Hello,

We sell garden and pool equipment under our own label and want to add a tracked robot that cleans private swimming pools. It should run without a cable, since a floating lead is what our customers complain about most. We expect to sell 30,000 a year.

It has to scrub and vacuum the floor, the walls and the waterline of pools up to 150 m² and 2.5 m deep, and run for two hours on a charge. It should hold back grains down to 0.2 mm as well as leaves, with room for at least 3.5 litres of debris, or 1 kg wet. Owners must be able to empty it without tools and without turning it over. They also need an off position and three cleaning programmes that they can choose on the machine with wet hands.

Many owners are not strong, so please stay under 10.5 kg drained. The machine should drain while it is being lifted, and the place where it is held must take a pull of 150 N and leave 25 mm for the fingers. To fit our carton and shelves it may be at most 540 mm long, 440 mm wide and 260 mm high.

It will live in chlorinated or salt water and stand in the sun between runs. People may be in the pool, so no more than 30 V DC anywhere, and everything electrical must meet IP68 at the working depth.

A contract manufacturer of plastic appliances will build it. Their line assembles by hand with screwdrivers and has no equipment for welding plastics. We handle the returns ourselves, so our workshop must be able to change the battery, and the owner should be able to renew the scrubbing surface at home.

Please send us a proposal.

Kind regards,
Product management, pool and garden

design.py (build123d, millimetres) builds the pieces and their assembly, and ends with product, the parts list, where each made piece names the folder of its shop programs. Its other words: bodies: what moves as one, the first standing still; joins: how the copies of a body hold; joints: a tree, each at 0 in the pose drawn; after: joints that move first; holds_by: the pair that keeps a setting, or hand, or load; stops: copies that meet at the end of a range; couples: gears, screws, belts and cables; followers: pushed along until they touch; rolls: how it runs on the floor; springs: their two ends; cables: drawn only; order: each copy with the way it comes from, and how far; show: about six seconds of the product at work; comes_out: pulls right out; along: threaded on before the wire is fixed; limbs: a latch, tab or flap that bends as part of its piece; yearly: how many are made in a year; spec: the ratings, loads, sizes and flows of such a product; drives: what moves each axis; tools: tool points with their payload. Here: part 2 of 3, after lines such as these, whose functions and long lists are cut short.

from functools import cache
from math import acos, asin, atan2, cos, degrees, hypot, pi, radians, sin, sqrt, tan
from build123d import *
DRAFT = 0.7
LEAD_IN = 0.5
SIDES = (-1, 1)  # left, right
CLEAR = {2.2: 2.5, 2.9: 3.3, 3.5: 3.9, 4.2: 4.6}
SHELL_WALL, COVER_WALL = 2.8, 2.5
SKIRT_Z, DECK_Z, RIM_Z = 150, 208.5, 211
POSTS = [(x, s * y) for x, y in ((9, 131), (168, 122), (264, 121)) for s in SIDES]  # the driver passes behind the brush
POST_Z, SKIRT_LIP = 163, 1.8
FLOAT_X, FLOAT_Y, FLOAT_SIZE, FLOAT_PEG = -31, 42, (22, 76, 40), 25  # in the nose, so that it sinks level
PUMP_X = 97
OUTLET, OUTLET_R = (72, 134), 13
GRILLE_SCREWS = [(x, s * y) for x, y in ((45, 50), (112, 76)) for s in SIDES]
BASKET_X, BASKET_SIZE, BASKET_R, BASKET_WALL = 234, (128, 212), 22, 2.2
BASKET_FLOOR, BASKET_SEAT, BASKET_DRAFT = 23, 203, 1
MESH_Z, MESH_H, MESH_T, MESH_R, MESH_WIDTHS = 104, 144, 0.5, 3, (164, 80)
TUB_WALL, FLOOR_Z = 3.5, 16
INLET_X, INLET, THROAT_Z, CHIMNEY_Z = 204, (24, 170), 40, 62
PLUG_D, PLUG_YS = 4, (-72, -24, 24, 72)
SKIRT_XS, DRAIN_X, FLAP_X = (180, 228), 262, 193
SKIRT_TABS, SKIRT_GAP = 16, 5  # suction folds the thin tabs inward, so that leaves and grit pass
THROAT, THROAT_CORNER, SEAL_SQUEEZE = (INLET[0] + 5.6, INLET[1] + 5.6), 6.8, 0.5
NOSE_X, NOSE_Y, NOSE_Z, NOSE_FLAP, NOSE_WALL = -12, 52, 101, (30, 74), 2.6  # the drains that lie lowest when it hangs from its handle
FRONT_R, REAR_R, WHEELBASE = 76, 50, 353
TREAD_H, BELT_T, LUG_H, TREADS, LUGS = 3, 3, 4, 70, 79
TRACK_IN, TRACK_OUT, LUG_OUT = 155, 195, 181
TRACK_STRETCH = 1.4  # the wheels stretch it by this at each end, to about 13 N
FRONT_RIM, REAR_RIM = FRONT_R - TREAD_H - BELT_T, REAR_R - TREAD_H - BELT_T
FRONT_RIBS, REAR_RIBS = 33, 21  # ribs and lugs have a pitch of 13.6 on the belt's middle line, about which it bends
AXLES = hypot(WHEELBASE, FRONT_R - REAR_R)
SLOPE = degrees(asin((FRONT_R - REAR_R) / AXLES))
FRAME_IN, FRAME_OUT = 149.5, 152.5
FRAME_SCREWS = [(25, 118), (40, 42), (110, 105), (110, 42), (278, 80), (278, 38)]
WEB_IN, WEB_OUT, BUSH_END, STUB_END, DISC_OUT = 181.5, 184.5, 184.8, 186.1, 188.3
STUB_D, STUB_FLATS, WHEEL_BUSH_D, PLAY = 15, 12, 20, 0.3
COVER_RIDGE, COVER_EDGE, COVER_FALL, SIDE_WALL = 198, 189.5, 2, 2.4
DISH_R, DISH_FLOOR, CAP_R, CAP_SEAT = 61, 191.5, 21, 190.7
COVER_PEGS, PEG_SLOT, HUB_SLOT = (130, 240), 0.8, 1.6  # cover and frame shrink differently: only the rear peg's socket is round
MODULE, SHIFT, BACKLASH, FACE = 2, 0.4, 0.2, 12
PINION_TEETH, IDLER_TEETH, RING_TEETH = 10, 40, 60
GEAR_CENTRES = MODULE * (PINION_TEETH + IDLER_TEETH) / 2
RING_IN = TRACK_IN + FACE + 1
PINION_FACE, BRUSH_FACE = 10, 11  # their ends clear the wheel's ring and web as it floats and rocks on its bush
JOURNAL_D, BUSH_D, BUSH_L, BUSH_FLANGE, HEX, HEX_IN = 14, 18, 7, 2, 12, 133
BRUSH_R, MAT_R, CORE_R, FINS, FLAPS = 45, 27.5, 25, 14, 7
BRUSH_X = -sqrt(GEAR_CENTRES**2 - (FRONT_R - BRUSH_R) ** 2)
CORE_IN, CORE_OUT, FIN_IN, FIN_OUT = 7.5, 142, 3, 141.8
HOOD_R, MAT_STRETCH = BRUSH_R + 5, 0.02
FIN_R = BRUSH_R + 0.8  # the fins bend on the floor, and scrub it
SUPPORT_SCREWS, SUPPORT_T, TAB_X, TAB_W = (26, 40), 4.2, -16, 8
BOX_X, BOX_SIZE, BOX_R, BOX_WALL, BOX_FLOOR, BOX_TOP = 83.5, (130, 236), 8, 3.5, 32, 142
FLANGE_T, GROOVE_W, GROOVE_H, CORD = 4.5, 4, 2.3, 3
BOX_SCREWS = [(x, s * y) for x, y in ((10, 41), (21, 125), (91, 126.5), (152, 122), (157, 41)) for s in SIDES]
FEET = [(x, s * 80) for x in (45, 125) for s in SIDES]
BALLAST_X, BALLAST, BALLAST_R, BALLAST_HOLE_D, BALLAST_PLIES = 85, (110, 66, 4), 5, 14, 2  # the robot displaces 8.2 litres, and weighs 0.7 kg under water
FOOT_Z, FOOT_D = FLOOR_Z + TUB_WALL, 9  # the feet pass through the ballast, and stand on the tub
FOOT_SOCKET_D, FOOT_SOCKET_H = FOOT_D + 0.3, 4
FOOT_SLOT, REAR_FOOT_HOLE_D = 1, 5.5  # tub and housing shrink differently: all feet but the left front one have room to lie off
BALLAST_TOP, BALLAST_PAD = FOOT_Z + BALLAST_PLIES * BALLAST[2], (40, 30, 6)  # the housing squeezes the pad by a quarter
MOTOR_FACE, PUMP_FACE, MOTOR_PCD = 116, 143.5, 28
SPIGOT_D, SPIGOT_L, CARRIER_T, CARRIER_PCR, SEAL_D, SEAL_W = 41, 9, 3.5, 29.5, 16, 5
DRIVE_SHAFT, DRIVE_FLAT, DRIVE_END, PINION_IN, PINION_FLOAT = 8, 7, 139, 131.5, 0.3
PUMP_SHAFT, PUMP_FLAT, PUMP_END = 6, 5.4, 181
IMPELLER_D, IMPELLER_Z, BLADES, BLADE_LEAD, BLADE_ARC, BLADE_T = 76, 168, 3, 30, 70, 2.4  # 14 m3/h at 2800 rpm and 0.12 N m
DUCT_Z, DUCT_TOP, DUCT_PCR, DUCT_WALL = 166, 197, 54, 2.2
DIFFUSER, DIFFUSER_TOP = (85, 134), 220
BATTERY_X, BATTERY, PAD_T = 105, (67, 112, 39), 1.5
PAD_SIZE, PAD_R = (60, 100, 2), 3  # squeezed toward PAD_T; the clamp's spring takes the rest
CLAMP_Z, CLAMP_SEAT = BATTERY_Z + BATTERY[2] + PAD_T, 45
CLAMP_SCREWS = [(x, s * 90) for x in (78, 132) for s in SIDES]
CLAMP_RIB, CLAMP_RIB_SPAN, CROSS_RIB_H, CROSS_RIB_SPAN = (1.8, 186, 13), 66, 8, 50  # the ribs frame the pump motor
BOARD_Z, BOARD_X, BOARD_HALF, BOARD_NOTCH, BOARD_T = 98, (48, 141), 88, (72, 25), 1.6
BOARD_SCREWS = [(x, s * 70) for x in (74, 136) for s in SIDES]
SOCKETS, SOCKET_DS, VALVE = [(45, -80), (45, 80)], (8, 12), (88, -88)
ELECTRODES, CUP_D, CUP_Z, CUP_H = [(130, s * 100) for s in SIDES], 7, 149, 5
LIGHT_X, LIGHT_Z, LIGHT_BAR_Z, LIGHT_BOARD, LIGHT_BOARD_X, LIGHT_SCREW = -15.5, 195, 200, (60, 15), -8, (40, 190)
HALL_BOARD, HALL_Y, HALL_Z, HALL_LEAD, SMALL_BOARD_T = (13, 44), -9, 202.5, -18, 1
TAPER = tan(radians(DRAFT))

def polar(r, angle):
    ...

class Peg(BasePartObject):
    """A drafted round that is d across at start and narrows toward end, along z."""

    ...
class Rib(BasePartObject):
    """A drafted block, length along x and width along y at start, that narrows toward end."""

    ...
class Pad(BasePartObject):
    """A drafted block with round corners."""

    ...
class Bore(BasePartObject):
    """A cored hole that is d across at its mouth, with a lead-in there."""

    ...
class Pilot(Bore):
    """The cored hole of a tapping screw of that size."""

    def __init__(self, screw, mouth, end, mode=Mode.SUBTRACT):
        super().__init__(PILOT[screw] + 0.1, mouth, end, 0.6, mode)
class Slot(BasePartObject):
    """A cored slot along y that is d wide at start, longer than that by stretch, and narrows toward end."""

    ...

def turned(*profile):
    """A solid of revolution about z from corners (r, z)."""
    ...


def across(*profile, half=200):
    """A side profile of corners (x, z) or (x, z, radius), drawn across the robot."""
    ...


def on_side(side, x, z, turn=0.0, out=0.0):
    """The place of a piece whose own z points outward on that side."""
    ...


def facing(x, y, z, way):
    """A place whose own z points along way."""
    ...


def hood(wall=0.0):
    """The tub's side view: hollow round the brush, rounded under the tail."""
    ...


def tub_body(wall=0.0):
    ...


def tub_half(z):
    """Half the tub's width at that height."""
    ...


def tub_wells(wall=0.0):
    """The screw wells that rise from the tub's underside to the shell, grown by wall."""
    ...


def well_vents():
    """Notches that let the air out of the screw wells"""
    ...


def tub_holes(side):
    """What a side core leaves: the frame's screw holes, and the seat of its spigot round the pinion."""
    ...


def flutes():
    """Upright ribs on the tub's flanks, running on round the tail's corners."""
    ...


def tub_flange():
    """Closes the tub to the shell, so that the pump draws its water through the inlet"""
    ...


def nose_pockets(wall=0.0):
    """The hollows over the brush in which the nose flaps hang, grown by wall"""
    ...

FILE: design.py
def make_tub():
    inside = FLOOR_Z + TUB_WALL
    mouth = inside + FOOT_SOCKET_H
    with BuildPart() as columns:
        add([tub_wells(2.2), nose_pockets(NOSE_WALL)])
        add(hood(TUB_WALL / 2), mode=Mode.INTERSECT)
    with BuildPart() as tub:
        add(tub_body())
        add(flutes())
        add(tub_flange())
        add(tub_body(TUB_WALL), mode=Mode.SUBTRACT)
        add(columns.part)
        add([tub_wells(), nose_pockets()], mode=Mode.SUBTRACT)
        with Locations(*POSTS):
            Peg(CLEAR[4.2], POST_Z + 1, POST_Z - 4, draft=0, mode=Mode.SUBTRACT)
        add(well_vents(), mode=Mode.SUBTRACT)
        with Locations((INLET_X, 0)):  # inlet throat
            Pad(*THROAT, THROAT_CORNER, inside - 1, THROAT_Z)
            Pad(INLET[0] + 0.6, INLET[1] + 0.6, 4.3, FLOOR_Z - 1, THROAT_Z + 1, mode=Mode.SUBTRACT)
        with Locations((DRAIN_X + 19, 0)), GridLocations(0, 24, 1, 7):  # drains
            Pad(16, 19, 2, inside + 1, FLOOR_Z - 1, draft=0, mode=Mode.SUBTRACT)
        with Locations(*[(NOSE_X, s * NOSE_Y) for s in SIDES]):  # drains in the nose
            with Locations((-15, 0)), GridLocations(0, 22, 1, 3):
                Pad(15, 19, 2, NOSE_Z + NOSE_WALL + 1, NOSE_Z - 1, draft=0, mode=Mode.SUBTRACT)
            with Locations(*[(0, y) for y in PLUG_YS[1:3]]):
                Peg(PLUG_D, NOSE_Z + NOSE_WALL + 1, NOSE_Z - 1, draft=0, mode=Mode.SUBTRACT)
        with Locations(*[(x, y) for x in (*SKIRT_XS, DRAIN_X) for y in PLUG_YS]):
            Peg(PLUG_D, inside + 1, FLOOR_Z - 1, draft=0, mode=Mode.SUBTRACT)
        with Locations(*[(BALLAST_X, s * FEET[1][1]) for s in SIDES]):  # pockets of the ballast
            Pad(BALLAST[0] + 5, BALLAST[1] + 5, 6.5, inside - 1, BALLAST_TOP)
            Pad(BALLAST[0] + 1, BALLAST[1] + 1, 4.5, inside, BALLAST_TOP + 1, draft=-2, mode=Mode.SUBTRACT)
        with Locations(*FEET[:2]):  # sockets that locate the sealed unit under its drive shafts
            Peg(FOOT_D + 4, inside - 1, mouth)
        with Locations(FEET[0]):  # the left socket is round, and sets the unit's place
            Bore(FOOT_SOCKET_D, mouth, inside, DRAFT)
            Peg(CLEAR[4.2], inside + 1, FLOOR_Z - 1, draft=0, mode=Mode.SUBTRACT)
        with Locations(FEET[1]):  # the right one is a slot that points at it, and keeps the unit square
            Slot(FOOT_SOCKET_D, FOOT_SLOT, mouth, inside)
            Slot(FOOT_SOCKET_D + 2 * LEAD_IN, FOOT_SLOT, mouth, mouth - 1, draft=45)  # lead-in
            Slot(CLEAR[4.2], FOOT_SLOT, inside + 1, FLOOR_Z - 1, draft=0)
        with Locations(*FEET[2:]):
            Peg(REAR_FOOT_HOLE_D, inside + 1, FLOOR_Z - 1, draft=0, mode=Mode.SUBTRACT)
        with Locations(*[(x, 0) for x in SUPPORT_SCREWS]):
            Peg(7.6, inside - 1, inside + 10)
            Pilot(3.5, FLOOR_Z, inside + 8)
        with Locations((TAB_X, 0)):  # slot for the centre support's tab
            Rib(TAB_W + 0.4, SUPPORT_T + 0.4, BRUSH_R + 35, BRUSH_R + 55, draft=0, mode=Mode.SUBTRACT)
        add([tub_holes(s) for s in SIDES], mode=Mode.SUBTRACT)
    return tub.part


def wedge(grow=0.0, short=0.0):
    """The track's inner outline about the front axle, with x toward the rear one, grown by grow and drawn in by short at each end."""
    ends = [(short, FRONT_RIM + grow), (AXLES - short, REAR_RIM + grow)]
    (a, b), (c, d) = [[(x + polar(r, s * (90 - SLOPE))[0], polar(r, s * (90 - SLOPE))[1]) for s in SIDES] for x, r in ends]
    with BuildSketch() as outline:
        with BuildLine():
            ThreePointArc(a, (ends[0][0] - ends[0][1], 0), b)
            Line(b, d)
            ThreePointArc(d, (sum(ends[1]), 0), c)
            Line(c, a)
        make_face()
    return outline.sketch


def wedge_block(grow, start, end, draft=DRAFT):
    less = abs(end - start) * tan(radians(draft))
    return Solid.make_loft([wedge(by).wire().moved(Pos(0, 0, z)) for by, z in ((grow, start), (grow - less, end))], True)


def round_track(count, grow):
    """Places round the track from its nose, evenly spaced on the belt's middle line, with own x pointing outward; grow is their height over the inner face."""
    front, rear, out = FRONT_RIM + BELT_T / 2, REAR_RIM + BELT_T / 2, Pos(grow - BELT_T / 2, 0)
    nose, tail = front * radians(90 + SLOPE), rear * radians(90 - SLOPE)
    straight, first, last = WHEELBASE - 2 * TRACK_STRETCH, Pos(TRACK_STRETCH, 0), Pos(AXLES - TRACK_STRETCH, 0)
    half, places = nose + straight + tail, []
    for k in range(count):
        run = (2 * half * k / count + half) % (2 * half) - half
        way, run = (1 if run >= 0 else -1), abs(run)
        if run < nose:
            place = first * Rot(0, 0, 180 - way * degrees(run / front)) * Pos(front, 0)
        elif run < nose + straight:
            place = first * Rot(0, 0, way * (90 - SLOPE)) * Pos(front, -way * (run - nose))
        else:
            place = last * Rot(0, 0, way * degrees((half - run) / rear)) * Pos(rear, 0)
        places.append(place * out)
    return places


def make_track():
    """Drawn as moulded, before the wheels stretch it."""
    with BuildPart() as tread:
        with BuildSketch(Plane.XY.offset(TRACK_IN + 1)):
            Polygon((-0.5, -3), (TREAD_H, -1.9), (TREAD_H, 1.9), (-0.5, 3), align=None)
        extrude(amount=TRACK_OUT - TRACK_IN - 2)
        chamfer(tread.edges().filter_by(Axis.Y).group_by(Axis.X)[-1], 1.5)
    with BuildPart() as lug:
        with BuildSketch(Plane.XY.offset(TRACK_IN + 1)):
            Polygon((0.5, 3.8), (-LUG_H, 2.7), (-LUG_H, -2.7), (0.5, -3.8), align=None)
        extrude(amount=LUG_OUT - TRACK_IN - 1)
    with BuildPart() as track:
        with BuildSketch(Plane.XY.offset(TRACK_IN)):
            add(wedge(BELT_T, TRACK_STRETCH))
            add(wedge(0, TRACK_STRETCH), mode=Mode.SUBTRACT)
        extrude(amount=TRACK_OUT - TRACK_IN)
        with Locations(*round_track(TREADS, BELT_T)):
            add(tread.part)
        with Locations(*round_track(LUGS, 0)):
            add(lug.part)
    return track.part


def cog(count, z, flank):
    """A toothed outline with a tooth on +x; flank lists (radius, half angle) from root to tip."""
    edges, pitch = [], 360 / count
    spot = lambda r, angle: Vector(*polar(r, angle), z)
    (root, root_half), (tip, tip_half) = flank[0], flank[-1]
    for k in range(count):
        a = k * pitch
        rise, fall = [spot(r, a - h) for r, h in flank], [spot(r, a + h) for r, h in flank[::-1]]
        side = (lambda p: Edge.make_line(*p)) if len(flank) == 2 else Edge.make_spline
        edges += [side(rise), Edge.make_three_point_arc(rise[-1], spot(tip, a), fall[0]),
                  side(fall), Edge.make_three_point_arc(fall[-1], spot(root, a + pitch / 2), spot(root, a + pitch - root_half))]
    return Wire(edges)


def toothed(count, flank, start, end):
    """Teeth that are full at start and drafted toward end."""
    less = abs(end - start) * TAPER
    thin = [(r - less, half - degrees(less / r) * 1.4) for r, half in flank]
    return Solid.make_loft([cog(count, start, flank), cog(count, end, thin)], True)


def involute(teeth, shift, backlash=BACKLASH, root=1.25, tip=1.0):
    """A 20 degree flank, from root to tip."""
    pitch, angle = MODULE * teeth / 2, radians(20)
    base, low, high = pitch * cos(angle), pitch + (shift - root) * MODULE, pitch + (shift + tip) * MODULE
    half = (pi / 2 + 2 * shift * tan(angle) - backlash / MODULE) / teeth + tan(angle) - angle
    roll = lambda r: acos(min(base / r, 1))
    return [(r, degrees(half - tan(roll(r)) + roll(r))) for r in (low + (high - low) * k / 4 for k in range(5))]


def sprocket(ribs, radius):
    """The wheel's rim, with ribs that run between the track's lugs, and a flange that keeps the lugs in."""
    root = radius - LUG_H
    with BuildPart() as rim:
        add(toothed(ribs, [(root, degrees(2.4 / root)), (radius, degrees(1.8 / radius))], WEB_IN, TRACK_IN))
        Peg(2 * radius + 0.1, WEB_IN, WEB_OUT, draft=1)
    return rim.part


def bush_d(z):
    return WHEEL_BUSH_D - 2 * TAPER * (z - TRACK_IN)


def wheel_hub(start, end=WEB_OUT):
    with BuildPart() as hub:
        Peg(WHEEL_BUSH_D + 6.4, end, start)
    return hub.part


def make_front_wheel():
    ring = involute(RING_TEETH, SHIFT, -2 * BACKLASH - 0.3, root=0.9, tip=1.1)
    with BuildPart() as wheel:
        add(sprocket(FRONT_RIBS, FRONT_RIM))
        Peg(2 * ring[-1][0] + 0.7, TRACK_IN, RING_IN, mode=Mode.SUBTRACT)
        add(toothed(RING_TEETH, ring, RING_IN, WEB_IN), mode=Mode.SUBTRACT)
        add(wheel_hub(RING_IN))
        Bore(bush_d(RING_IN) + PLAY, RING_IN, WEB_OUT, DRAFT)
        with BuildSketch(Plane.XY.offset(WEB_IN)) as windows:
            Circle(54)
            Circle(25, mode=Mode.SUBTRACT)
            with PolarLocations(0, 2):
                Rectangle(24, 120, mode=Mode.SUBTRACT)
            Rectangle(120, 24, mode=Mode.SUBTRACT)
            fillet(windows.vertices(), 5)
        extrude(amount=WEB_OUT - WEB_IN, mode=Mode.SUBTRACT)
        with PolarLocations(43, 4), GridLocations(0, 14, 1, 2):
            Rib(38, 2, WEB_OUT, WEB_OUT + 2.8, draft=2)
    return wheel.part


def make_rear_wheel():
    drum = REAR_RIM - LUG_H - 3
    with BuildPart() as wheel:
        add(sprocket(REAR_RIBS, REAR_RIM))
        Peg(2 * drum, TRACK_IN, WEB_IN, mode=Mode.SUBTRACT)
        add(wheel_hub(TRACK_IN))
        with PolarLocations((drum + 12.4) / 2, 6):
            Rib(drum - 11, 2.2, WEB_IN, TRACK_IN + 8)
        Bore(bush_d(TRACK_IN) + PLAY, TRACK_IN, WEB_OUT, DRAFT)
        with PolarLocations(26, 6, 30):
            Peg(12, WEB_OUT, WEB_IN, draft=0, mode=Mode.SUBTRACT)
    return wheel.part


def make_idler():
    flank, out = involute(IDLER_TEETH, -SHIFT), TRACK_IN + FACE
    with BuildPart() as idler:
        add(toothed(IDLER_TEETH, flank, TRACK_IN, out))
        Peg(2 * flank[0][0] - 5.4, TRACK_IN, out - 3, mode=Mode.SUBTRACT)
        add(wheel_hub(TRACK_IN, out + 0.7))
        with PolarLocations(23.5, 8):
            Rib(22.5, 2, out - 3, TRACK_IN + 1)
        Bore(bush_d(TRACK_IN) + PLAY, TRACK_IN, out + 0.7, DRAFT)
    return idler.part


def d_hole(d, flat, mouth, end, fit=0.02):
    """The seat of a shaft with one flat, on +x; it clears by fit at its floor and opens with the draft."""
    play = fit + (end - mouth) * TAPER
    with BuildPart() as hole:
        Bore(d + 2 * play, mouth, end, DRAFT, mode=Mode.ADD)
        with Locations((flat + play, 0)):
            Rib(d, 2 * d, mouth, end, draft=-DRAFT, mode=Mode.SUBTRACT)
    return hole.part


def make_pinion():
    """It runs in the frame's bush, and can rock by 1.5 degrees on the shaft's flat: that takes up 0.5 mm between the two axes.
    Its screw is tight on the shaft's end, and leaves the pinion free."""
    out, seat = TRACK_IN + PINION_FACE, DRIVE_END - PINION_FLOAT
    with BuildPart() as pinion:
        add(toothed(PINION_TEETH, involute(PINION_TEETH, SHIFT, tip=0.8), TRACK_IN, out))
        Peg(JOURNAL_D, TRACK_IN, PINION_IN)
        Peg(11, out, TRACK_IN + 1, mode=Mode.SUBTRACT)
        Peg(10.2, TRACK_IN + 1, seat, draft=0.6, mode=Mode.SUBTRACT)
        add(d_hole(DRIVE_SHAFT, DRIVE_FLAT, PINION_IN, seat, 0.05), mode=Mode.SUBTRACT)
    return pinion.part


def hexagon(flats, start, end, draft=DRAFT):
    with BuildPart() as bar:
        with BuildSketch(Plane((0, 0, start), (1, 0, 0), (0, 0, end - start))):
            RegularPolygon(flats / 2, 6, major_radius=False)
        extrude(amount=abs(end - start), taper=draft)
    return bar.part


def make_brush_gear():
    """The hexagon carries the torque; the screw only keeps the gear in, and the thread that it forms locks it."""
    flank, middle, out, shoulder = involute(PINION_TEETH, SHIFT, tip=0.8), RING_IN - 0.5, RING_IN + BRUSH_FACE, CORE_OUT + 3
    with BuildPart() as gear:
        add([toothed(PINION_TEETH, flank, middle, end) for end in (TRACK_IN, out)])
        Peg(JOURNAL_D, TRACK_IN, shoulder + 0.2)
        add(hexagon(HEX - 0.2, shoulder + 0.2, HEX_IN))
        Peg(11.4, out, TRACK_IN + 1, mode=Mode.SUBTRACT)
        Peg(8.2, TRACK_IN + 1, HEX_IN + 3, mode=Mode.SUBTRACT)
        Peg(CLEAR[3.5], HEX_IN + 3, HEX_IN, draft=0, mode=Mode.SUBTRACT)
    return gear.part


def stub(grow, start, end):
    """A wheel's axle: round, with two flats that key its bush and disc."""
    less = 2 * TAPER * (start - FRAME_OUT)
    with BuildPart() as axle:
        Peg(STUB_D + grow - less, start, end)
        Rib(STUB_FLATS + grow - less, 2 * STUB_D, start, end, mode=Mode.INTERSECT)
    return axle.part


def make_wheel_bush():
    with BuildPart() as bush:
        Peg(WHEEL_BUSH_D + 7, FRAME_OUT, TRACK_IN - 0.3, draft=2)
        Peg(bush_d(TRACK_IN - 0.3), TRACK_IN - 0.3, BUSH_END)
        chamfer(bush.edges().group_by(Axis.Z)[-1], LEAD_IN)
        add(stub(0.1, FRAME_OUT, BUSH_END), mode=Mode.SUBTRACT)
    return bush.part


def make_retaining_disc():
    with BuildPart() as disc:
        Peg(30, BUSH_END, DISC_OUT, draft=3)
        add(stub(0.2, BUSH_END, STUB_END), mode=Mode.SUBTRACT)
        Peg(CLEAR[4.2], DISC_OUT, BUSH_END, draft=0, mode=Mode.SUBTRACT)
    return disc.part


def bush_seat(mouth, end, grow=0.2):
    """A journal bush's body with its key, or its seat."""
    with BuildPart() as seat:
        Peg(BUSH_D + grow, mouth, end)
        with Locations((BUSH_D / 2, 0)):
            Rib(1.8 + grow, 2.2 + grow, mouth, end)
    return seat.part


def make_journal_bush():
    with BuildPart() as bush:
        add(bush_seat(0, -BUSH_L, 0))
        Peg(BUSH_D + 5, 0, BUSH_FLANGE, draft=2)
        Bore(JOURNAL_D + PLAY, BUSH_FLANGE, -BUSH_L, DRAFT)
    return bush.part


TRACK_FRAME = Pos(0, FRONT_R) * Rot(0, 0, -SLOPE)
GUIDE = (78, 324, 186)  # the walls that back the track: from, to, and how far out
CROSS_RIBS = (87, 185, 262, 300)


def frame_cores():
    """The hollows of the two axles, open toward the tub."""
    with BuildPart() as cores:
        with Locations(TRACK_FRAME):
            Peg(8.2, FRAME_IN - 2, STUB_END - 17)
        with Locations(TRACK_FRAME * Pos(AXLES, 0)):
            Peg(8.8, FRAME_IN - 10, STUB_END - 3.8)
    return cores.part


def axle_roots():
    """What carries the axles' moments into the frame: a swelling behind each, and ribs round the rear one, clear of the tub"""
    with BuildPart() as roots:
        with Locations((0, 0), (AXLES, 0)):
            add(turned((0, FRAME_IN), (35, FRAME_IN), (20, FRAME_IN - 1.5), (0, FRAME_IN - 1.5)))
        with Locations((AXLES, 0)):
            Peg(STUB_D, FRAME_IN, FRAME_IN - 9)
            for angle, reach in ((0, 42), (50, 42), (100, 44), (145, 62), (180, 56), (215, 62), (260, 44), (310, 42)):
                with Locations(Rot(0, 0, angle)):
                    add(Solid.make_wedge(reach, 9, 2.6, 0.2, 0.2, reach - 24, 2.4, Plane((0, -1.3, FRAME_IN), (1, 0, 0), (0, 1, 0))))
    return roots.part


def make_left_frame():
    """x as on the robot, y up."""
    journals = [(BRUSH_X, BRUSH_R), (GEAR_CENTRES, FRONT_R)]
    first, last, reach = GUIDE
    back = FRONT_RIM - LUG_H - 2
    with BuildPart() as arch:  # guard over the brush's end
        with Locations(journals[0]):
            Peg(2 * HOOD_R + 5, FRAME_IN, FRAME_IN - 9)
            Peg(2 * HOOD_R - 1, FRAME_IN, FRAME_IN - 9, draft=-DRAFT, mode=Mode.SUBTRACT)
            with Locations((-19, 44)):
                Rib(30, 30, FRAME_IN, FRAME_IN - 9, mode=Mode.INTERSECT)
        with Locations(TRACK_FRAME):
            Peg(2 * FRONT_RIM + 2, FRAME_IN, FRAME_IN - 9, mode=Mode.INTERSECT)
    with BuildPart() as frame:
        with Locations(TRACK_FRAME):
            add(wedge_block(2, FRAME_IN, TRACK_IN - 0.7, draft=2))
            add(wedge_block(-0.5, TRACK_IN - 0.7, FRAME_OUT, draft=2), mode=Mode.SUBTRACT)
            with Locations((0, 0), (AXLES, 0)):
                add(stub(0, FRAME_OUT, STUB_END))
            add(axle_roots())
            with Locations(*[Rot(0, 0, -s * SLOPE) * Pos((first + last) / 2, s * back) for s in SIDES]):
                Rib(last - first, 2.8, FRAME_OUT, reach)
            for x in CROSS_RIBS:
                with Locations((x, 0)):
                    Rib(2.4, 2 * (back / cos(radians(SLOPE)) - x * tan(radians(SLOPE))), FRAME_OUT, reach - 8)
            with Locations(Rot(0, 0, -SLOPE) * Pos(0, FRONT_RIM - 0.5)):  # gusset toward the tub's tail
                add(Solid.make_wedge(46, 15, 3, 0.3, 0.25, 4, 2.75, Plane((316, -1.5, FRAME_IN), (1, 0, 0), (0, 1, 0))))
            with Locations(*[(x, 0) for x in COVER_PEGS]):  # sockets for the side cover's pegs
                Peg(11, FRAME_OUT, DISC_OUT + 1)
            with Locations((COVER_PEGS[1], 0)):  # the rear socket is round, and sets the cover's place
                Bore(6.3, DISC_OUT + 1, FRAME_OUT, DRAFT)
            with Locations(Pos(COVER_PEGS[0], 0) * Rot(0, 0, 90)):  # the front one is a slot that points at it
                Slot(6.3, PEG_SLOT, DISC_OUT + 1, FRAME_OUT)
                Slot(6.3 + 2 * LEAD_IN, PEG_SLOT, DISC_OUT + 1, DISC_OUT, draft=45)  # lead-in
        add(arch.part)
        with Locations(*journals):
            Peg(BUSH_D + 6, FRAME_IN, FRAME_OUT - BUSH_L, draft=1)
            add(bush_seat(FRAME_OUT, FRAME_OUT - BUSH_L), mode=Mode.SUBTRACT)
        for x, z in FRAME_SCREWS:
            with Locations((x, z)):
                Peg(9, FRAME_OUT, FRAME_OUT + 11)
                Peg(9, FRAME_IN, tub_half(z + 2), draft=3)
                Pilot(4.2, tub_half(z + 2), FRAME_OUT + 9.5)
        add(frame_cores(), mode=Mode.SUBTRACT)
        with Locations(TRACK_FRAME):
            Pilot(4.2, STUB_END, STUB_END - 14)
            with Locations((AXLES, 0)):
                Peg(CLEAR[4.2], STUB_END, STUB_END - 4, draft=0, mode=Mode.SUBTRACT)  # wide, so that the screw can follow the side cover
    return frame.part


def make_right_frame():
    with BuildPart() as frame:
        add(mirror(make_left_frame(), Plane.XZ, mode=Mode.PRIVATE))
    return frame.part


def side_cover_body(wall=0.0):
    """Two faces that meet in a ridge along the axles' line, with the dish sunk into them."""
    ridge, fall = COVER_RIDGE - wall, 80 * tan(radians(COVER_FALL))
    with BuildPart() as gable:
        with BuildSketch(Plane.YZ.offset(-90)):
            Polygon((-80, 180), (80, 180), (80, ridge - fall), (0, ridge), (-80, ridge - fall), align=None)
        extrude(amount=520)
    with BuildPart() as body:
        add(wedge_block(-1 - wall, COVER_EDGE - (3 if wall else 0), COVER_RIDGE + 1, draft=3))
        add(gable.part, mode=Mode.INTERSECT)
        if not wall:
            add(wedge_block(3.2, COVER_EDGE - 0.1, COVER_RIDGE + 1, draft=42), mode=Mode.INTERSECT)
        floor, seat = DISH_FLOOR - wall, CAP_SEAT - wall
        add(turned((0, seat), (CAP_R + 0.3 + wall, seat), (CAP_R + 0.5 + wall, floor + 2), (CAP_R + 4 + wall, floor + 1.6), (DISH_R - 9 + wall * 0.4, floor),
                   (DISH_R - 5.5 + wall * 0.5, floor + 1), (DISH_R + 1.5 + wall * 0.6, ridge + 1), (0, ridge + 1)), mode=Mode.SUBTRACT)
    return body.part


def make_side_cover():
    with BuildPart() as spoke:
        with Locations((43, 0)):
            Pad(33, 9, 4.4, DISH_FLOOR - 1, DISH_FLOOR + 3.4, draft=15)
        fillet(spoke.edges().group_by(Axis.Z)[-1], 2)
    with BuildPart() as cover:
        add(side_cover_body())
        add(side_cover_body(SIDE_WALL), mode=Mode.SUBTRACT)
        Peg(2 * CAP_R + 4, COVER_EDGE, DISC_OUT, draft=10)  # bears on the retaining disc
        with PolarLocations(0, 3, 60):
            add(spoke.part)
        with Locations(*[(x, 0) for x in COVER_PEGS]):
            Peg(8, COVER_RIDGE - 1, DISC_OUT + 1)
            Peg(6.1, DISC_OUT + 1, DISC_OUT - 5)
            Peg(3, DISC_OUT - 5, COVER_RIDGE - SIDE_WALL, mode=Mode.SUBTRACT)
        with Locations((AXLES, 0)):
            Peg(8, COVER_RIDGE - 1, DISC_OUT)
            Pilot(3.5, DISC_OUT, COVER_RIDGE - 1.8)
        with Locations(Rot(0, 0, 90)):  # the front hub screw's hole points at the pegs
            Slot(CLEAR[4.2], HUB_SLOT, CAP_SEAT + 1, DISC_OUT - 1, draft=0)
        with PolarLocations(CAP_R - 3, 3, 60):
            Rib(2.6, 5.6, CAP_SEAT + 1, DISC_OUT - 1, draft=0, mode=Mode.SUBTRACT)
    return cover.part


CAP_HOOK = CAP_R - 1.8


def cap_window():
    """The opening over a barb of the hub cap."""
    with BuildPart() as window:
        with Locations((2.5, 0)):
            Rib(5, 5.4, DISC_OUT - 0.1, COVER_RIDGE + 20, draft=-DRAFT)
    return window.part


def make_hub_cap():
    edge, tip, window = CAP_SEAT + 4.2, COVER_RIDGE - 0.8, cap_window()
    with BuildPart() as hook:
        add(across((-1.3, edge - 1), (-1.1, DISC_OUT - 2.2), (-0.4, DISC_OUT - 2.2), (0.7, DISC_OUT - 0.6), (0.7, edge - 1), half=3))
        Rib(6, 5.1, edge - 1, DISC_OUT - 3, mode=Mode.INTERSECT)
        add(window, mode=Mode.SUBTRACT)
    with BuildPart() as cap:
        add(turned((0, tip), (CAP_R - 1, edge), (CAP_R - 0.2, edge - 0.8), (CAP_R - 0.1, CAP_SEAT), (CAP_R - 1.6, CAP_SEAT), (CAP_R - 1.8, edge - 1.6), (0, tip - 1.8)))
        with PolarLocations(CAP_HOOK, 3, 60):  # notches to prise it off
            with Locations((0.5, 0)):
                Rib(6, 7.4, CAP_SEAT - 1, edge - 1.7, draft=0, mode=Mode.SUBTRACT)
            add(window, mode=Mode.SUBTRACT)
            add(hook.part)
    return cap.part


CORE_BORE, PLUG_L, FLOOD_D, FLOOD_R = 45.6, 12, 7, 16.5
SLOT_W, SLOT_IN, SLOT_OUT, MAT_SEAM = 6, CORE_IN + PLUG_L + 4, CORE_OUT - PLUG_L - 4, 1.6

def make_brush_mat():
    """A soft mat with slit fins, stretched round its core. Its two edges hook into the core's slot, so that it is changed with the brush in place."""
    lip, back, barb = MAT_SEAM / 2, SLOT_W / 2, CORE_BORE / 2 - 1.1
    with BuildPart() as hooks:
        with BuildSketch(Plane.XY.offset(SLOT_IN + 1)):
            Polygon((lip, CORE_R), (lip, barb - 3), (back - 0.8, barb - 3), (back + 0.7, barb - 0.6), (back + 0.7, barb), (back, barb), (back, CORE_R), align=None)
            mirror(about=Plane.YZ)
        extrude(amount=SLOT_OUT - SLOT_IN - 2)
    with BuildPart() as fin:
        with BuildSketch(Plane.XY.offset(FIN_IN)):
            Polygon((MAT_R - 0.3, -1.2), (FIN_R, -0.6), (FIN_R, 0.6), (MAT_R - 0.3, 1.2), align=None)
        extrude(amount=FIN_OUT - FIN_IN)
        for k in range(1, FLAPS):
            with Locations((BRUSH_R, 0, FIN_IN + k * (FIN_OUT - FIN_IN) / FLAPS)):
                Box(26, 4, 1.4, mode=Mode.SUBTRACT)
    with BuildPart() as mat:
        Peg(2 * MAT_R, CORE_IN + 0.2, FIN_OUT, draft=0)
        Peg(2 * CORE_R * (1 - MAT_STRETCH), CORE_IN, CORE_OUT, draft=0, mode=Mode.SUBTRACT)
        with Locations((0, CORE_R)):
            Rib(MAT_SEAM, 10, CORE_IN, CORE_OUT, draft=0, mode=Mode.SUBTRACT)
        add(hooks.part)
        with PolarLocations(0, FINS):
            add(fin.part)
    return mat.part


def core_slot():
    """Takes the mat's hooks."""
    with BuildPart() as slot:
        with Locations(Plane((0, 0, (SLOT_IN + SLOT_OUT) / 2), (1, 0, 0), (0, 1, 0))):
            Rib(SLOT_W, SLOT_OUT - SLOT_IN, CORE_BORE / 2 - 2, CORE_R + 1, draft=-1)
    return slot.part


def make_brush_core():
    middle = (CORE_IN + CORE_OUT) / 2
    with BuildPart() as core:
        Peg(2 * CORE_R, CORE_IN, CORE_OUT, draft=0)
        for end, way in ((CORE_IN, 1), (CORE_OUT, -1)):
            Bore(CORE_BORE, end, middle, DRAFT)
            Rib(4.2, 3 * CORE_R, end, end + way * 5.2, mode=Mode.SUBTRACT)
        add(core_slot(), mode=Mode.SUBTRACT)
    return core.part


def brush_disc(radius, face, way):
    """A disc with a plug for the core; its lugs carry the torque, and gear and support shut it in. way points into the core."""
    with BuildPart() as disc:
        Peg(2 * radius, face, face - 3 * way, draft=1)
        Peg(CORE_BORE + 0.1, face, face + PLUG_L * way)
        Rib(4, 2 * CORE_R - 0.6, face, face + 5 * way)
        Peg(CORE_BORE - 4.6, face + PLUG_L * way, face, mode=Mode.SUBTRACT)
        with PolarLocations(FLOOD_R, 6, 30):  # the core floods and drains through these
            Peg(FLOOD_D, face, face - 3 * way, draft=0, mode=Mode.SUBTRACT)
    return disc.part


def make_outer_disc():
    with BuildPart() as disc:
        add(brush_disc(36, CORE_OUT, -1))
        add(hexagon(HEX + 4.6, CORE_OUT, HEX_IN - 2.5))
        Peg(7.6, HEX_IN - 2.5, HEX_IN - 13)
        add(hexagon(HEX - 0.1, CORE_OUT + 3.01, HEX_IN), mode=Mode.SUBTRACT)
        Pilot(3.5, HEX_IN, HEX_IN - 11)
    return disc.part


def make_inner_disc():
    with BuildPart() as disc:
        add(brush_disc(31, CORE_IN, 1))
        with PolarLocations(MAT_R + 7.5, FINS):  # notches that drive the fins
            Rib(16, 2.6, CORE_IN + 1, FIN_IN, draft=0, mode=Mode.SUBTRACT)
        Peg(BUSH_D + 6, CORE_IN, CORE_IN - 3 + BUSH_L)
        add(bush_seat(CORE_IN - 3, CORE_IN - 3 + BUSH_L), mode=Mode.SUBTRACT)
    return disc.part


def make_centre_support():
    """x as on the robot, y up. One arm is screwed under the floor, the other bears on the hood and has a tab in it."""
    heel, toe = BRUSH_X + HOOD_R - 1, SUPPORT_SCREWS[1] + 6
    with BuildPart() as support:
        with BuildSketch():
            with Locations((BRUSH_X, BRUSH_R)):
                Polygon(polar(8, -28), polar(HOOD_R + 5, 50), polar(HOOD_R + 5, 74), polar(8, 152), align=None)
                Circle(HOOD_R - 0.1, mode=Mode.INTERSECT)
                Circle(13)
            with Locations((TAB_X, BRUSH_R + 44)):
                Rectangle(TAB_W, 14)
            Polygon((BRUSH_X - 4, BRUSH_R - 11), (heel - 4, FLOOR_Z - 3.4), (heel + 8, FLOOR_Z - 3.4), (heel + 8, FLOOR_Z - 0.1), (heel + 1, FLOOR_Z + 2), (heel, FLOOR_Z + 12),
                    (BRUSH_X + 6, BRUSH_R + 10), align=None)
        extrude(amount=SUPPORT_T / 2, taper=2)
        with Locations(((heel + 6 + toe) / 2, FLOOR_Z - 1.75)):
            Rib(toe - heel - 6, 3.5, 0, 5.5)
        with Locations((BRUSH_X, BRUSH_R)):
            Peg(JOURNAL_D, 2, CORE_IN - 3 + BUSH_L + 1)
            Peg(JOURNAL_D - 5, CORE_IN - 3 + BUSH_L + 1, 1.5, mode=Mode.SUBTRACT)
        mirror(about=Plane.XY)
        with Locations(*[facing(x, FLOOR_Z, 0, (0, -1, 0)) for x in SUPPORT_SCREWS]):
            Peg(CLEAR[3.5], -1, 4, draft=0, mode=Mode.SUBTRACT)
    return support.part


# Sealed unit and pump


def box_pad(grow, start, end, draft=DRAFT):
    """The housing's outline, grown by grow at start."""
    with BuildPart() as pad:
        with Locations((BOX_X, 0)):
            Pad(BOX_SIZE[0] + 2 * grow, BOX_SIZE[1] + 2 * grow, BOX_R + grow, start, end, draft)
    return pad.part


def box_flange(end):
    """The flange with its screw ears, from the joint face to end."""
    with BuildPart() as flange:
        add(box_pad(5.5, BOX_TOP, end, 1))
        with Locations(*BOX_SCREWS):
            Peg(10, BOX_TOP, end, 1)
    return flange.part


def collar(root):
    """The seat of a seal carrier, with z = 0 at the motor's face."""
    with BuildPart() as seat:
        Peg(SPIGOT_D + 8.2, SPIGOT_L, root, draft=-DRAFT)
        with PolarLocations(CARRIER_PCR, 3):
            Peg(7, SPIGOT_L, root, draft=-DRAFT)
            with Locations((-4, 0)):
                Rib(5, 4, SPIGOT_L, root, draft=-DRAFT)
    return seat.part


def collar_holes(root):
    with BuildPart() as holes:
        Bore(SPIGOT_D + 3.2, SPIGOT_L, SPIGOT_L - 3, mode=Mode.ADD)  # gland of an O-ring 41 x 2
        Peg(SPIGOT_D + 0.4, SPIGOT_L - 3, root)
        with PolarLocations(CARRIER_PCR, 3):
            Pilot(2.9, SPIGOT_L, SPIGOT_L - 7.2, mode=Mode.ADD)
    return holes.part


DRIVES = [on_side(s, GEAR_CENTRES, FRONT_R, out=MOTOR_FACE) for s in SIDES]
PUMP = Pos(PUMP_X, 0, PUMP_FACE) * Rot(0, 0, 90)
GROOVE = -BOX_WALL + 2.3  # its inner edge, from the housing's outline


def make_housing():
    floor = BOX_FLOOR + BOX_WALL
    with BuildPart() as housing:
        add([box_pad(0, BOX_TOP, BOX_FLOOR), box_flange(BOX_TOP - FLANGE_T)])
        with Locations(*BOX_SCREWS):
            Peg(8, BOX_TOP - FLANGE_T, BOX_TOP - 13.5)
        with Locations(*DRIVES):
            add(collar(-1))
        with Locations((BOX_X, 0)), GridLocations(BOX_SIZE[0], 70, 2, 3):  # ribs against the water's pressure
            Rib(7, 3.2, BOX_TOP - 1, BOX_FLOOR + 30, draft=0.6)
        add(box_pad(-BOX_WALL, BOX_TOP, floor), mode=Mode.SUBTRACT)
        with BuildSketch(Plane.XY.offset(BOX_TOP)):
            with Locations((BOX_X, 0)):
                for grow, mode in ((GROOVE + GROOVE_W, Mode.ADD), (GROOVE, Mode.SUBTRACT)):
                    RectangleRounded(BOX_SIZE[0] + 2 * grow, BOX_SIZE[1] + 2 * grow, BOX_R + grow, mode=mode)
        extrude(amount=-GROOVE_H, mode=Mode.SUBTRACT)
        with Locations(*DRIVES):
            add(collar_holes(-4), mode=Mode.SUBTRACT)
        with Locations(*BOX_SCREWS):
            Pilot(3.5, BOX_TOP, BOX_TOP - 11)
        with Locations(*FEET):
            Peg(FOOT_D, FOOT_Z, BOX_FLOOR, draft=-DRAFT)
            Peg(FOOT_D, floor, floor + 1.5)  # keeps the hole blind
            Pilot(4.2, FOOT_Z, floor - 2)
        with Locations((BATTERY_X, 0)):  # the battery's cradle
            Pad(BATTERY[0] + 5.4, BATTERY[1] + 5.4, 3.7, floor, floor + 9)
            Pad(BATTERY[0] + 0.6, BATTERY[1] + 0.6, 1.3, floor, floor + 9, draft=-1.5, mode=Mode.SUBTRACT)
        with Locations(*CLAMP_SCREWS):
            Peg(7, floor, CLAMP_SEAT)
            Pilot(2.9, CLAMP_SEAT, floor + 0.5)
    return housing.part


DUCT_SCREWS = [(PUMP_X + polar(DUCT_PCR, a)[0], polar(DUCT_PCR, a)[1]) for a in range(45, 360, 90)]


def make_housing_cover():
    top = BOX_TOP + BOX_WALL
    with BuildPart() as cover:
        add(box_flange(top))
        add(box_pad(-BOX_WALL - 0.3, BOX_TOP, BOX_TOP - 3, 5))  # pilot
        add(box_pad(-BOX_WALL - 2.6, BOX_TOP - 3, BOX_TOP, 5), mode=Mode.SUBTRACT)
        with Locations(*BOX_SCREWS):  # it comes off upward, while the housing stays in the tub
            Peg(CLEAR[3.5], top, BOX_TOP, draft=0, mode=Mode.SUBTRACT)
        with Locations(*[(BOX_X, s * y) for y in (60, 110) for s in SIDES]):
            Rib(BOX_SIZE[0] - 4, 2.2, top, top + 7)
        with Locations(PUMP):
            add(collar(1))
            add(collar_holes(-2), mode=Mode.SUBTRACT)
            Peg(43, 0.2, -5, draft=-DRAFT, mode=Mode.SUBTRACT)  # room for the motor
        with Locations(*DUCT_SCREWS):
            Peg(7, top, DUCT_Z)
            Pilot(2.9, DUCT_Z, DUCT_Z - 19)
        for spot, d in (*zip(SOCKETS, SOCKET_DS), (VALVE, 12)):  # M8 and M12 panel sockets, M12 relief valve
            with Locations(spot):
                Peg(d + 0.2, top, BOX_TOP, draft=0, mode=Mode.SUBTRACT)
        with Locations(*ELECTRODES):  # resin in a cup seals each pin on its wet side
            Peg(CUP_D + 4, top, CUP_Z + CUP_H)
            Peg(CUP_D, CUP_Z + CUP_H, CUP_Z, mode=Mode.SUBTRACT)
            add(make_electrode(), mode=Mode.SUBTRACT)
    return cover.part


ELECTRODE_HALF = [(0, -6), (1.3, -6), (1.5, -5.8), (1.5, 3.3), (1.7, 3.5), (2.4, 3.5), (2.6, 3.7), (2.6, 4.8), (2.4, 5), (1.7, 5), (1.5, 5.2), (1.5, 18.8), (1.3, 19), (0, 19)]
ELECTRODE_D, ELECTRODE_PROFILE = 3, [(r, BOX_TOP + z) for r, z in ELECTRODE_HALF]


def make_electrode():
    """A pin with a collar that anchors it in the cover; its lead has a crimped socket on the lower end."""
    with BuildPart() as pin:
        with BuildSketch(Plane.XZ):
            Polygon(*ELECTRODE_PROFILE, align=None)
        revolve(axis=Axis.Z)
    return pin.part


def make_gasket():
    middle = GROOVE + GROOVE_W / 2
    with BuildPart() as gasket:
        path = gasket_path(middle)
        with BuildSketch(Plane(path @ 0, z_dir=path % 0)):
            Circle(CORD / 2)
        sweep(path=path)
    return gasket.part


def gasket_path(grow):
    with BuildSketch() as outline:
        RectangleRounded(BOX_SIZE[0] + 2 * grow, BOX_SIZE[1] + 2 * grow, BOX_R + grow)
    return outline.wire()


def make_seal_carrier():
    """z = 0 at the motor's face."""
    flange, seals = SPIGOT_L + CARRIER_T, CARRIER_T + 2 * SEAL_W + 1
    with BuildPart() as carrier:
        Peg(SPIGOT_D, 0, SPIGOT_L, draft=0)
        chamfer(carrier.edges().group_by(Axis.Z)[0], 1)
        with BuildSketch(Plane.XY.offset(SPIGOT_L)):
            Circle(SPIGOT_D / 2 + 4)
            with PolarLocations(CARRIER_PCR - 3, 3):
                SlotCenterToCenter(6, 8)
        extrude(amount=CARRIER_T - 0.5)
        Peg(SPIGOT_D - 5.4, flange, CARRIER_T, mode=Mode.SUBTRACT)
        Peg(SEAL_D + 5.6, CARRIER_T, seals)
        Bore(SEAL_D + 0.1, seals, CARRIER_T, 0.6)  # the water presses the seals onto its floor
        Bore(12.1, 0, CARRIER_T)
        with PolarLocations(MOTOR_PCD / 2, 4, 45):
            Peg(3.2, 0, CARRIER_T, draft=0, mode=Mode.SUBTRACT)
        with PolarLocations(CARRIER_PCR, 3):
            Peg(CLEAR[2.9], SPIGOT_L, flange, draft=0, mode=Mode.SUBTRACT)
    return carrier.part


def blade(tip, depth=0.0):
    """One helical blade about z, thin at both edges; with a depth, all that lies so far under its middle surface."""
    sections = []
    for k, share in enumerate((0.35, 0.75, 0.95, 1, 0.95, 0.75, 0.35)):
        angle, half = BLADE_ARC * k / 6, share * BLADE_T / 2
        z, (low, high) = IMPELLER_Z + 8 + BLADE_LEAD * angle / 360, (-depth, 0) if depth else (-half, half)
        sections.append(Wire.make_polygon([(*polar(r, angle), z + h) for r, h in ((9.5, low), (tip, low), (tip, high), (9.5, high))]))
    return Solid.make_loft(sections)


def make_impeller():
    top = IMPELLER_Z + 22
    with BuildPart() as foot:  # under a blade the hub's draft runs the other way
        Peg(22.3, IMPELLER_Z, top, draft=-DRAFT)
        add(blade(IMPELLER_D / 2, 24), mode=Mode.INTERSECT)
    with BuildPart() as impeller:
        add(turned((0, IMPELLER_Z), (11.1, IMPELLER_Z), (10.78, top - 1.5), (9.3, top), (0, top)))
        with PolarLocations(0, BLADES):
            add(foot.part)
            add(blade(IMPELLER_D / 2))
        Peg(17.6, IMPELLER_Z, top - 2.4, mode=Mode.SUBTRACT)
        Peg(11.4, top - 1, IMPELLER_Z)
        add(d_hole(PUMP_SHAFT, PUMP_FLAT, IMPELLER_Z, PUMP_END), mode=Mode.SUBTRACT)
        Peg(6.6, top, PUMP_END + 2.5, mode=Mode.SUBTRACT)
        Peg(3.3, PUMP_END, PUMP_END + 2.5, draft=0, mode=Mode.SUBTRACT)
    return impeller.part


THROAT_R = IMPELLER_D / 2 + 1


def make_duct():
    with BuildPart() as duct:
        with BuildSketch(Plane.XZ) as side:
            Polygon((THROAT_R - 0.1, DUCT_TOP), (THROAT_R + 0.25, DUCT_Z), (THROAT_R + 10, DUCT_Z), (THROAT_R + 10, DUCT_Z + 2.5), (THROAT_R + DUCT_WALL + 0.25, DUCT_Z + 2.5),
                    (THROAT_R + DUCT_WALL - 0.1, DUCT_TOP - 1), (THROAT_R + DUCT_WALL - 0.9, DUCT_TOP), align=None)
            fillet(side.vertices().sort_by_distance((THROAT_R, DUCT_Z))[0], 6.5)  # bell mouth
            fillet(side.vertices().sort_by_distance((THROAT_R + DUCT_WALL, DUCT_Z + 2.5))[0], 4.2)
        revolve(axis=Axis.Z)
        with BuildSketch(Plane.XY.offset(DUCT_Z)):
            with PolarLocations(DUCT_PCR - 1.5, 4, 45):
                SlotCenterToCenter(3, 10)
        extrude(amount=2.5)
        with PolarLocations(DUCT_PCR, 4, 45):
            Peg(CLEAR[2.9], DUCT_Z, DUCT_Z + 2.5, draft=0, mode=Mode.SUBTRACT)
    return duct.part


def funnel(wall=0.0):
    """The diffuser's passage, from the duct's round to the grille's oblong, grown by wall."""
    mouth, low = 2 * (THROAT_R + DUCT_WALL + 0.4 + wall), DUCT_TOP - 4
    rows = [(low, mouth, mouth, mouth / 2 - 0.2), (DUCT_TOP - wall, mouth + 0.2, mouth + 0.2, mouth / 2 - 0.2),
            (DECK_Z - 0.5 - wall * 1.1, DIFFUSER[0] + 2 * wall, DIFFUSER[1] - 1 + 2 * wall, OUTLET_R + 2 + wall)]
    with BuildPart() as body:
        for z, length, width, radius in rows:
            with BuildSketch(Plane.XY.offset(z)):
                RectangleRounded(length, width, radius)
        loft(ruled=True)
        Pad(*rows[-1][1:], rows[-1][0], DECK_Z if wall else DIFFUSER_TOP, draft=-DRAFT)
    return body.part


def make_diffuser():
    with BuildPart() as diffuser:
        add(funnel(DUCT_WALL))
        Pad(DIFFUSER[0] + 4.8, DIFFUSER[1] + 3.8, OUTLET_R + 4.4, DECK_Z, DIFFUSER_TOP)
        with BuildSketch(Plane.XY.offset(DECK_Z)):
            RectangleRounded(DIFFUSER[0] + 6.2, DIFFUSER[1] + 8, OUTLET_R + 6.6)
            for x, y in GRILLE_SCREWS:
                with Locations((x - PUMP_X + 3.5, y) if x < PUMP_X else (x - PUMP_X, y - 3.5 * y / abs(y))):
                    SlotCenterToCenter(7, 7, rotation=0 if x < PUMP_X else 90)
        extrude(amount=DUCT_WALL)
        add(funnel(), mode=Mode.SUBTRACT)
        with Locations(*[(x - PUMP_X, y) for x, y in GRILLE_SCREWS]):
            Peg(CLEAR[2.9], DECK_Z, DECK_Z + DUCT_WALL, draft=0, mode=Mode.SUBTRACT)
    return diffuser.part


def make_battery_clamp():
    top = CLAMP_Z + COVER_WALL
    with BuildPart() as clamp:
        with Locations((BATTERY_X, 0)):
            Pad(BATTERY[0] + 3, 2 * CLAMP_SCREWS[1][1] + 16, 6, CLAMP_Z, top, draft=0)
            with GridLocations(CLAMP_RIB_SPAN, 0, 2, 1):  # they carry the pads' push to the screws
                Rib(*CLAMP_RIB[:2], top, top + CLAMP_RIB[2])
            with GridLocations(0, CROSS_RIB_SPAN, 1, 2):
                Rib(CLAMP_RIB_SPAN, CLAMP_RIB[0], top, top + CROSS_RIB_H)
        with Locations(*CLAMP_SCREWS):
            Peg(12, CLAMP_Z, CLAMP_SEAT)
            Peg(7.8, top, CLAMP_SEAT + 2.2, mode=Mode.SUBTRACT)
            Peg(CLEAR[2.9], CLAMP_SEAT, CLAMP_SEAT + 2.2, draft=0, mode=Mode.SUBTRACT)
        with Locations(*BOARD_SCREWS):
            Peg(6.6, top, BOARD_Z)
            Pilot(2.9, BOARD_Z, top + 0.5)
    return clamp.part


def make_battery_pad():
    with BuildPart() as pad:
        with BuildSketch():
            RectangleRounded(*PAD_SIZE[:2], PAD_R)
        extrude(amount=PAD_SIZE[2])
    return pad.part


def make_ballast_pad():
    with BuildPart() as pad:
        with BuildSketch():
            RectangleRounded(*BALLAST_PAD[:2], PAD_R)
        extrude(amount=BALLAST_PAD[2])
    return pad.part


BALLAST_HOLES = [(x - BALLAST_X, 0) for x, y in FEET if y > 0]


def make_ballast():
    with BuildPart() as plate:
        with BuildSketch():
            RectangleRounded(*BALLAST[:2], BALLAST_R)
            with Locations(*BALLAST_HOLES):
                Circle(BALLAST_HOLE_D / 2, mode=Mode.SUBTRACT)
        extrude(amount=BALLAST[2])
    return plate.part


def make_float():
    """z = 0 at its top."""
    with BuildPart() as block:
        Pad(*FLOAT_SIZE[:2], 5, 0, -FLOAT_SIZE[2], draft=1.5)
        fillet(block.edges().group_by(Axis.Z)[0], 3)
        with GridLocations(0, 2 * FLOAT_PEG, 1, 2):
            Bore(4, 0, -30, DRAFT)
    return block.part


# Boards

BOARD_PLUGS = {"battery": (112, -80), "charge": (58, -79), "left": (54, -40), "right": (54, 46), "pump": (108, 33), "signal": (60, 79), "electrodes": (112, 81), "off": (136, -56)}
MAIN_HALF = [(BOARD_X[0], -BOARD_HALF), (BOARD_X[1], -BOARD_HALF), (BOARD_X[1], -BOARD_NOTCH[1]), (BOARD_NOTCH[0] + 10, -BOARD_NOTCH[1]), (BOARD_NOTCH[0], 10 - BOARD_NOTCH[1])]
MAIN_OUTLINE = MAIN_HALF + [(x, -y) for x, y in MAIN_HALF[::-1]]  # notched for the pump motor


def make_main_board():
    with BuildPart() as board:
        with BuildSketch():
            Polygon(*MAIN_OUTLINE, align=None)
            with Locations(*BOARD_SCREWS):
                Circle(1.6, mode=Mode.SUBTRACT)
        extrude(amount=BOARD_T)
    return board.part


def make_light_board():
    with BuildPart() as board:
        Box(*LIGHT_BOARD, SMALL_BOARD_T, align=(Align.CENTER, Align.CENTER, Align.MIN))
    return board.part


def make_slider_board():
    with BuildPart() as board:
        Box(*HALL_BOARD, SMALL_BOARD_T, align=(Align.CENTER, Align.CENTER, Align.MIN))
    return board.part


LIGHT_DEPTH, LIGHT_LEADS = 12, [(-22, 3), (-8, 5), (7, 3), (22, 3)]  # where each lead passes the potting, and its diameter


def make_light_guide():
    """x across the robot, y up; z = 0 at its seat, and z points ahead."""
    width, height, board = LIGHT_BOARD[0] + 0.4, LIGHT_BOARD[1] + 0.4, LIGHT_X - LIGHT_BOARD_X
    with BuildPart() as guide:
        Pad(width + 3.8, height + 3.8, 2, 0, -LIGHT_DEPTH, draft=0.6)
        with BuildSketch():
            with Locations((0, LIGHT_SCREW[1] - LIGHT_Z)):
                SlotCenterToCenter(2 * LIGHT_SCREW[0], 7.6)
        extrude(amount=-2)
        with Locations((0, LIGHT_BAR_Z - LIGHT_Z)):
            Rib(LIGHT_BOARD[0], 3.4, 0, 4, draft=2)
        Rib(width - 0.1, height - 0.1, board + 1, -LIGHT_DEPTH, draft=-0.6, mode=Mode.SUBTRACT)
        Rib(width - 2, height - 2, board + 1, -2, mode=Mode.SUBTRACT)
        with Locations(*[(s * LIGHT_SCREW[0], LIGHT_SCREW[1] - LIGHT_Z) for s in SIDES]):
            Peg(CLEAR[2.9], 0, -2, draft=0, mode=Mode.SUBTRACT)
    return guide.part


# Basket and floor fittings

BASKET_TOP = BASKET_SEAT + COVER_WALL
CATCH_LOW, CATCH_HIGH, CATCH_W, BARB, HOOK_T, CATCH_SKIN = BASKET_TOP - 25, BASKET_TOP - 14, 24, 1.5, 1.6, 0.8


def basket_pad(grow, start, end):
    with BuildPart() as pad:
        Pad(BASKET_SIZE[0] + 2 * grow, BASKET_SIZE[1] + 2 * grow, BASKET_R + grow, start, end, BASKET_DRAFT)
    return pad.part


def basket_wall(k):
    """The middle of a mesh panel's inner face, with own z outward; k counts the walls from the rear one."""
    half = BASKET_SIZE[k % 2] / 2 - BASKET_WALL - (BASKET_TOP - MESH_Z) * tan(radians(BASKET_DRAFT))
    return Rot(0, 0, 90 * k) * Pos(half, 0, MESH_Z) * Rot(0, BASKET_DRAFT, 0) * Plane.YZ.location


def mesh_panel(width):
    with BuildPart() as panel:
        with BuildSketch():
            RectangleRounded(width, MESH_H, MESH_R)
        extrude(amount=MESH_T)
    return panel.part


def make_long_mesh():
    return mesh_panel(MESH_WIDTHS[0])


def make_short_mesh():
    return mesh_panel(MESH_WIDTHS[1])


def chimney(wall=0.0):
    """The hollow over the tub's throat, grown by wall."""
    with BuildPart() as hollow:
        with Locations((INLET_X - BASKET_X, 0)):
            Pad(INLET[0] + 7 + 2 * wall, INLET[1] + 7 + 2 * wall, 7.5 + wall, BASKET_FLOOR, CHIMNEY_Z - BASKET_WALL + wall)
    return hollow.part


def catch_seat():
    """The shallow recess round a catch's window, in the basket's outer face."""
    with BuildPart() as seat:
        with Locations((BASKET_SIZE[0] / 2, 0)):
            Rib(6, CATCH_W + 7, CATCH_LOW - 3, CATCH_HIGH + 3, draft=0)
        add(basket_pad(-CATCH_SKIN, BASKET_TOP, BASKET_FLOOR), mode=Mode.SUBTRACT)
    return seat.part


def make_catch_skin():
    """A soft skin that keeps the dirt out of a catch's window, and gives under the finger."""
    with BuildPart() as skin:
        add(catch_seat())
        add(basket_pad(0, BASKET_TOP, BASKET_FLOOR), mode=Mode.INTERSECT)
    return skin.part


def make_basket():
    with BuildPart() as basket:
        add([basket_pad(0, BASKET_TOP, BASKET_FLOOR), basket_pad(5, BASKET_TOP, BASKET_SEAT)])
        add(basket_pad(-BASKET_WALL, BASKET_TOP, BASKET_FLOOR + BASKET_WALL), mode=Mode.SUBTRACT)
        add(chimney(BASKET_WALL))
        add(chimney(), mode=Mode.SUBTRACT)
        with Locations((INLET_X - BASKET_X + 3.5, 0)):
            Pad(20, INLET[1] - 4, 4, CHIMNEY_Z, CHIMNEY_Z - 3, draft=0, mode=Mode.SUBTRACT)
        with Locations(*[(FLAP_X - BASKET_X, y) for y in PLUG_YS]):
            Peg(PLUG_D, CHIMNEY_Z, CHIMNEY_Z - 3, draft=0, mode=Mode.SUBTRACT)
        for k in range(4):
            width, columns = MESH_WIDTHS[k % 2], (4, 2)[k % 2]
            with Locations(basket_wall(k)):
                add(mesh_panel(width), mode=Mode.SUBTRACT)
                with GridLocations((width - 2) / columns, (MESH_H - 2) / 2, columns, 2):
                    Pad((width - 2) / columns - 6, (MESH_H - 2) / 2 - 6, 3, MESH_T, 3, draft=-3, mode=Mode.SUBTRACT)
        with Locations(*[(s * BASKET_SIZE[0] / 2, 0) for s in SIDES]):  # windows in which finger and thumb press the cover's catches
            Rib(6, CATCH_W + 1, CATCH_LOW, CATCH_HIGH, draft=0, mode=Mode.SUBTRACT)
        with PolarLocations(0, 2):  # seats of the skins that shut these windows
            add(catch_seat(), mode=Mode.SUBTRACT)
    return basket.part


def grip_wells(wall=0.0):
    """Two finger wells with the grip between them."""
    with BuildPart() as wells:
        with GridLocations(46, 0, 2, 1):
            Pad(28 + 2 * wall, 90 + 2 * wall, 10 + wall, BASKET_TOP + BASKET_WALL, BASKET_TOP - 18 - wall, draft=2)
    return wells.part


HOOK_X = BASKET_SIZE[0] / 2 - BASKET_WALL - 0.6


def make_basket_cover():
    """The catches stand beside the grip, and ribs tie them to its wells, so that the cover can't bow them out of their windows."""
    top, tip, barb = BASKET_TOP + BASKET_WALL, CATCH_LOW + 0.3, CATCH_HIGH - 0.1
    with BuildPart() as hook:
        add(across((-HOOK_T + 0.2, tip), (-0.1, tip), (BARB, barb - 1.5), (BARB, barb), (0, barb), (-0.2, top), (-HOOK_T - 0.2, top), half=CATCH_W))
        Rib(10, CATCH_W + 0.4, top, tip, mode=Mode.INTERSECT)
    with BuildPart() as cover:
        add([basket_pad(5, BASKET_TOP, top), basket_pad(-BASKET_WALL - 0.3, BASKET_TOP, BASKET_TOP - 4)])
        Pad(BASKET_SIZE[0] - 8.2, BASKET_SIZE[1] - 8.2, BASKET_R - 4.1, BASKET_TOP - 4, BASKET_TOP, mode=Mode.SUBTRACT)
        with GridLocations(0, CATCH_W + 6, 1, 2):
            Rib(2 * HOOK_X - 0.6, 1.6, BASKET_TOP, BASKET_TOP - 12, draft=1)
        add(grip_wells(BASKET_WALL))
        add(grip_wells(), mode=Mode.SUBTRACT)
        with PolarLocations(HOOK_X, 2):
            Rib(8, CATCH_W + 3, BASKET_TOP, BASKET_TOP - 5, draft=0, mode=Mode.SUBTRACT)  # slides shape the barbs from the side, so that nothing pierces the cover
            add(hook.part)
    return cover.part


def make_throat_seal():
    """Stretched round the tub's throat, z = 0 on the floor. The basket presses its lip down, and the pump's suction presses it up again."""
    top = BASKET_FLOOR - FOOT_Z + SEAL_SQUEEZE
    with BuildSketch() as outline:
        RectangleRounded(*THROAT, THROAT_CORNER)
    with BuildPart() as seal:
        with BuildSketch(Plane.XZ.shift_origin((THROAT[0] / 2, 0, 0))):
            Polygon((-0.2, 0), (5.8, 0), (5.8, 1.6), (2.6, top), (1.9, top - 0.8), (4.1, 1.6), (4.1, 1.2), (-0.2, 1.2), align=None)
        sweep(path=outline.wire())
    return seal.part


def plugs(wall, ys=PLUG_YS):
    """Pull-through plugs that stand on z = 0 and pass a wall."""
    with BuildPart() as row:
        with Locations(*[(0, y) for y in ys]):
            add(turned((0, 0), (PLUG_D / 2 - 0.05, 0), (PLUG_D / 2 - 0.05, wall), (PLUG_D / 2 + 0.6, wall), (PLUG_D / 2 + 0.6, wall + 0.6), (1, wall + 3), (0, wall + 3)))
    return row.part


def flap(length, width, wall, ys=PLUG_YS):
    """A soft leaf that reaches from its plugs toward +x; z = 0 is the face that seals."""
    with BuildPart() as leaf:
        with Locations((length / 2 - 4, 0)):
            Pad(length, width, 4, 0, -1.5, draft=0)
        add(plugs(wall, ys))
    return leaf.part


def make_inlet_flap():
    return flap(32, INLET[1] + 4, BASKET_WALL)


def make_drain_flap():
    return flap(35, 174, TUB_WALL)


def make_nose_flap():
    return flap(*NOSE_FLAP, NOSE_WALL, PLUG_YS[1:3])


def make_skirt():
    with BuildPart() as skirt:
        Pad(11, 210, 2, 0, -2.5, draft=0)
        with GridLocations(0, 13, 1, SKIRT_TABS), Locations((4, 0)):
            Rib(1, 11.6, -2.5, SKIRT_GAP - FLOOR_Z, draft=1)
        add(plugs(TUB_WALL))
    return skirt.part


# Bought parts


def pan_screw(d, length, head, height, tip):
    """Origin under the head, shank toward -z; tip is (radius, length) of its point."""
    with BuildPart() as screw:
        add(turned((0, -length), (tip[0], -length), (d / 2, tip[1] - length), (d / 2, 0), (head / 2, 0), (head / 2, 0.5 * height), (0.42 * head, 0.82 * height), (0.3 * head, height), (0, height)))
        with PolarLocations(0, 2, 0, 180):
            Rib(0.5 * head, 0.14 * head, height, 0.4 * height, draft=6, mode=Mode.SUBTRACT)
    return screw.part


def tapping_screw(d, length):
    return pan_screw(d, length, {2.2: 4.2, 2.9: 5.5, 3.5: 6.6, 4.2: 8}[d], 0.83 * d, (0.1 * d, 0.8 * d))


def machine_screw():
    """ISO 7045 M3 x 8."""
    return pan_screw(3, 8, 5.6, 2.4, (1.14, 0.36))


def flange_screw():
    """ISO 7380-2 M4 x 8."""
    with BuildPart() as screw:
        add(turned((0, -8), (1.5, -8), (2, -7.5), (2, 0), (4.7, 0), (4.7, 0.8), (3.6, 0.8), (2.8, 1.7), (1.9, 2.2), (0, 2.2)))
        add(hexagon(2.5, 2.2, 0.9, 0), mode=Mode.SUBTRACT)
    return screw.part


def dowel(d, length):
    with BuildPart() as pin:
        Peg(d, 0, length, draft=0)
        chamfer(pin.edges().filter_by(GeomType.CIRCLE), d / 10)
    return pin.part


def nut(d, flats, height):
    with BuildPart() as body:
        add(hexagon(flats, 0, height, 0))
        Peg(d, 0, height, draft=0, mode=Mode.SUBTRACT)
    return body.part
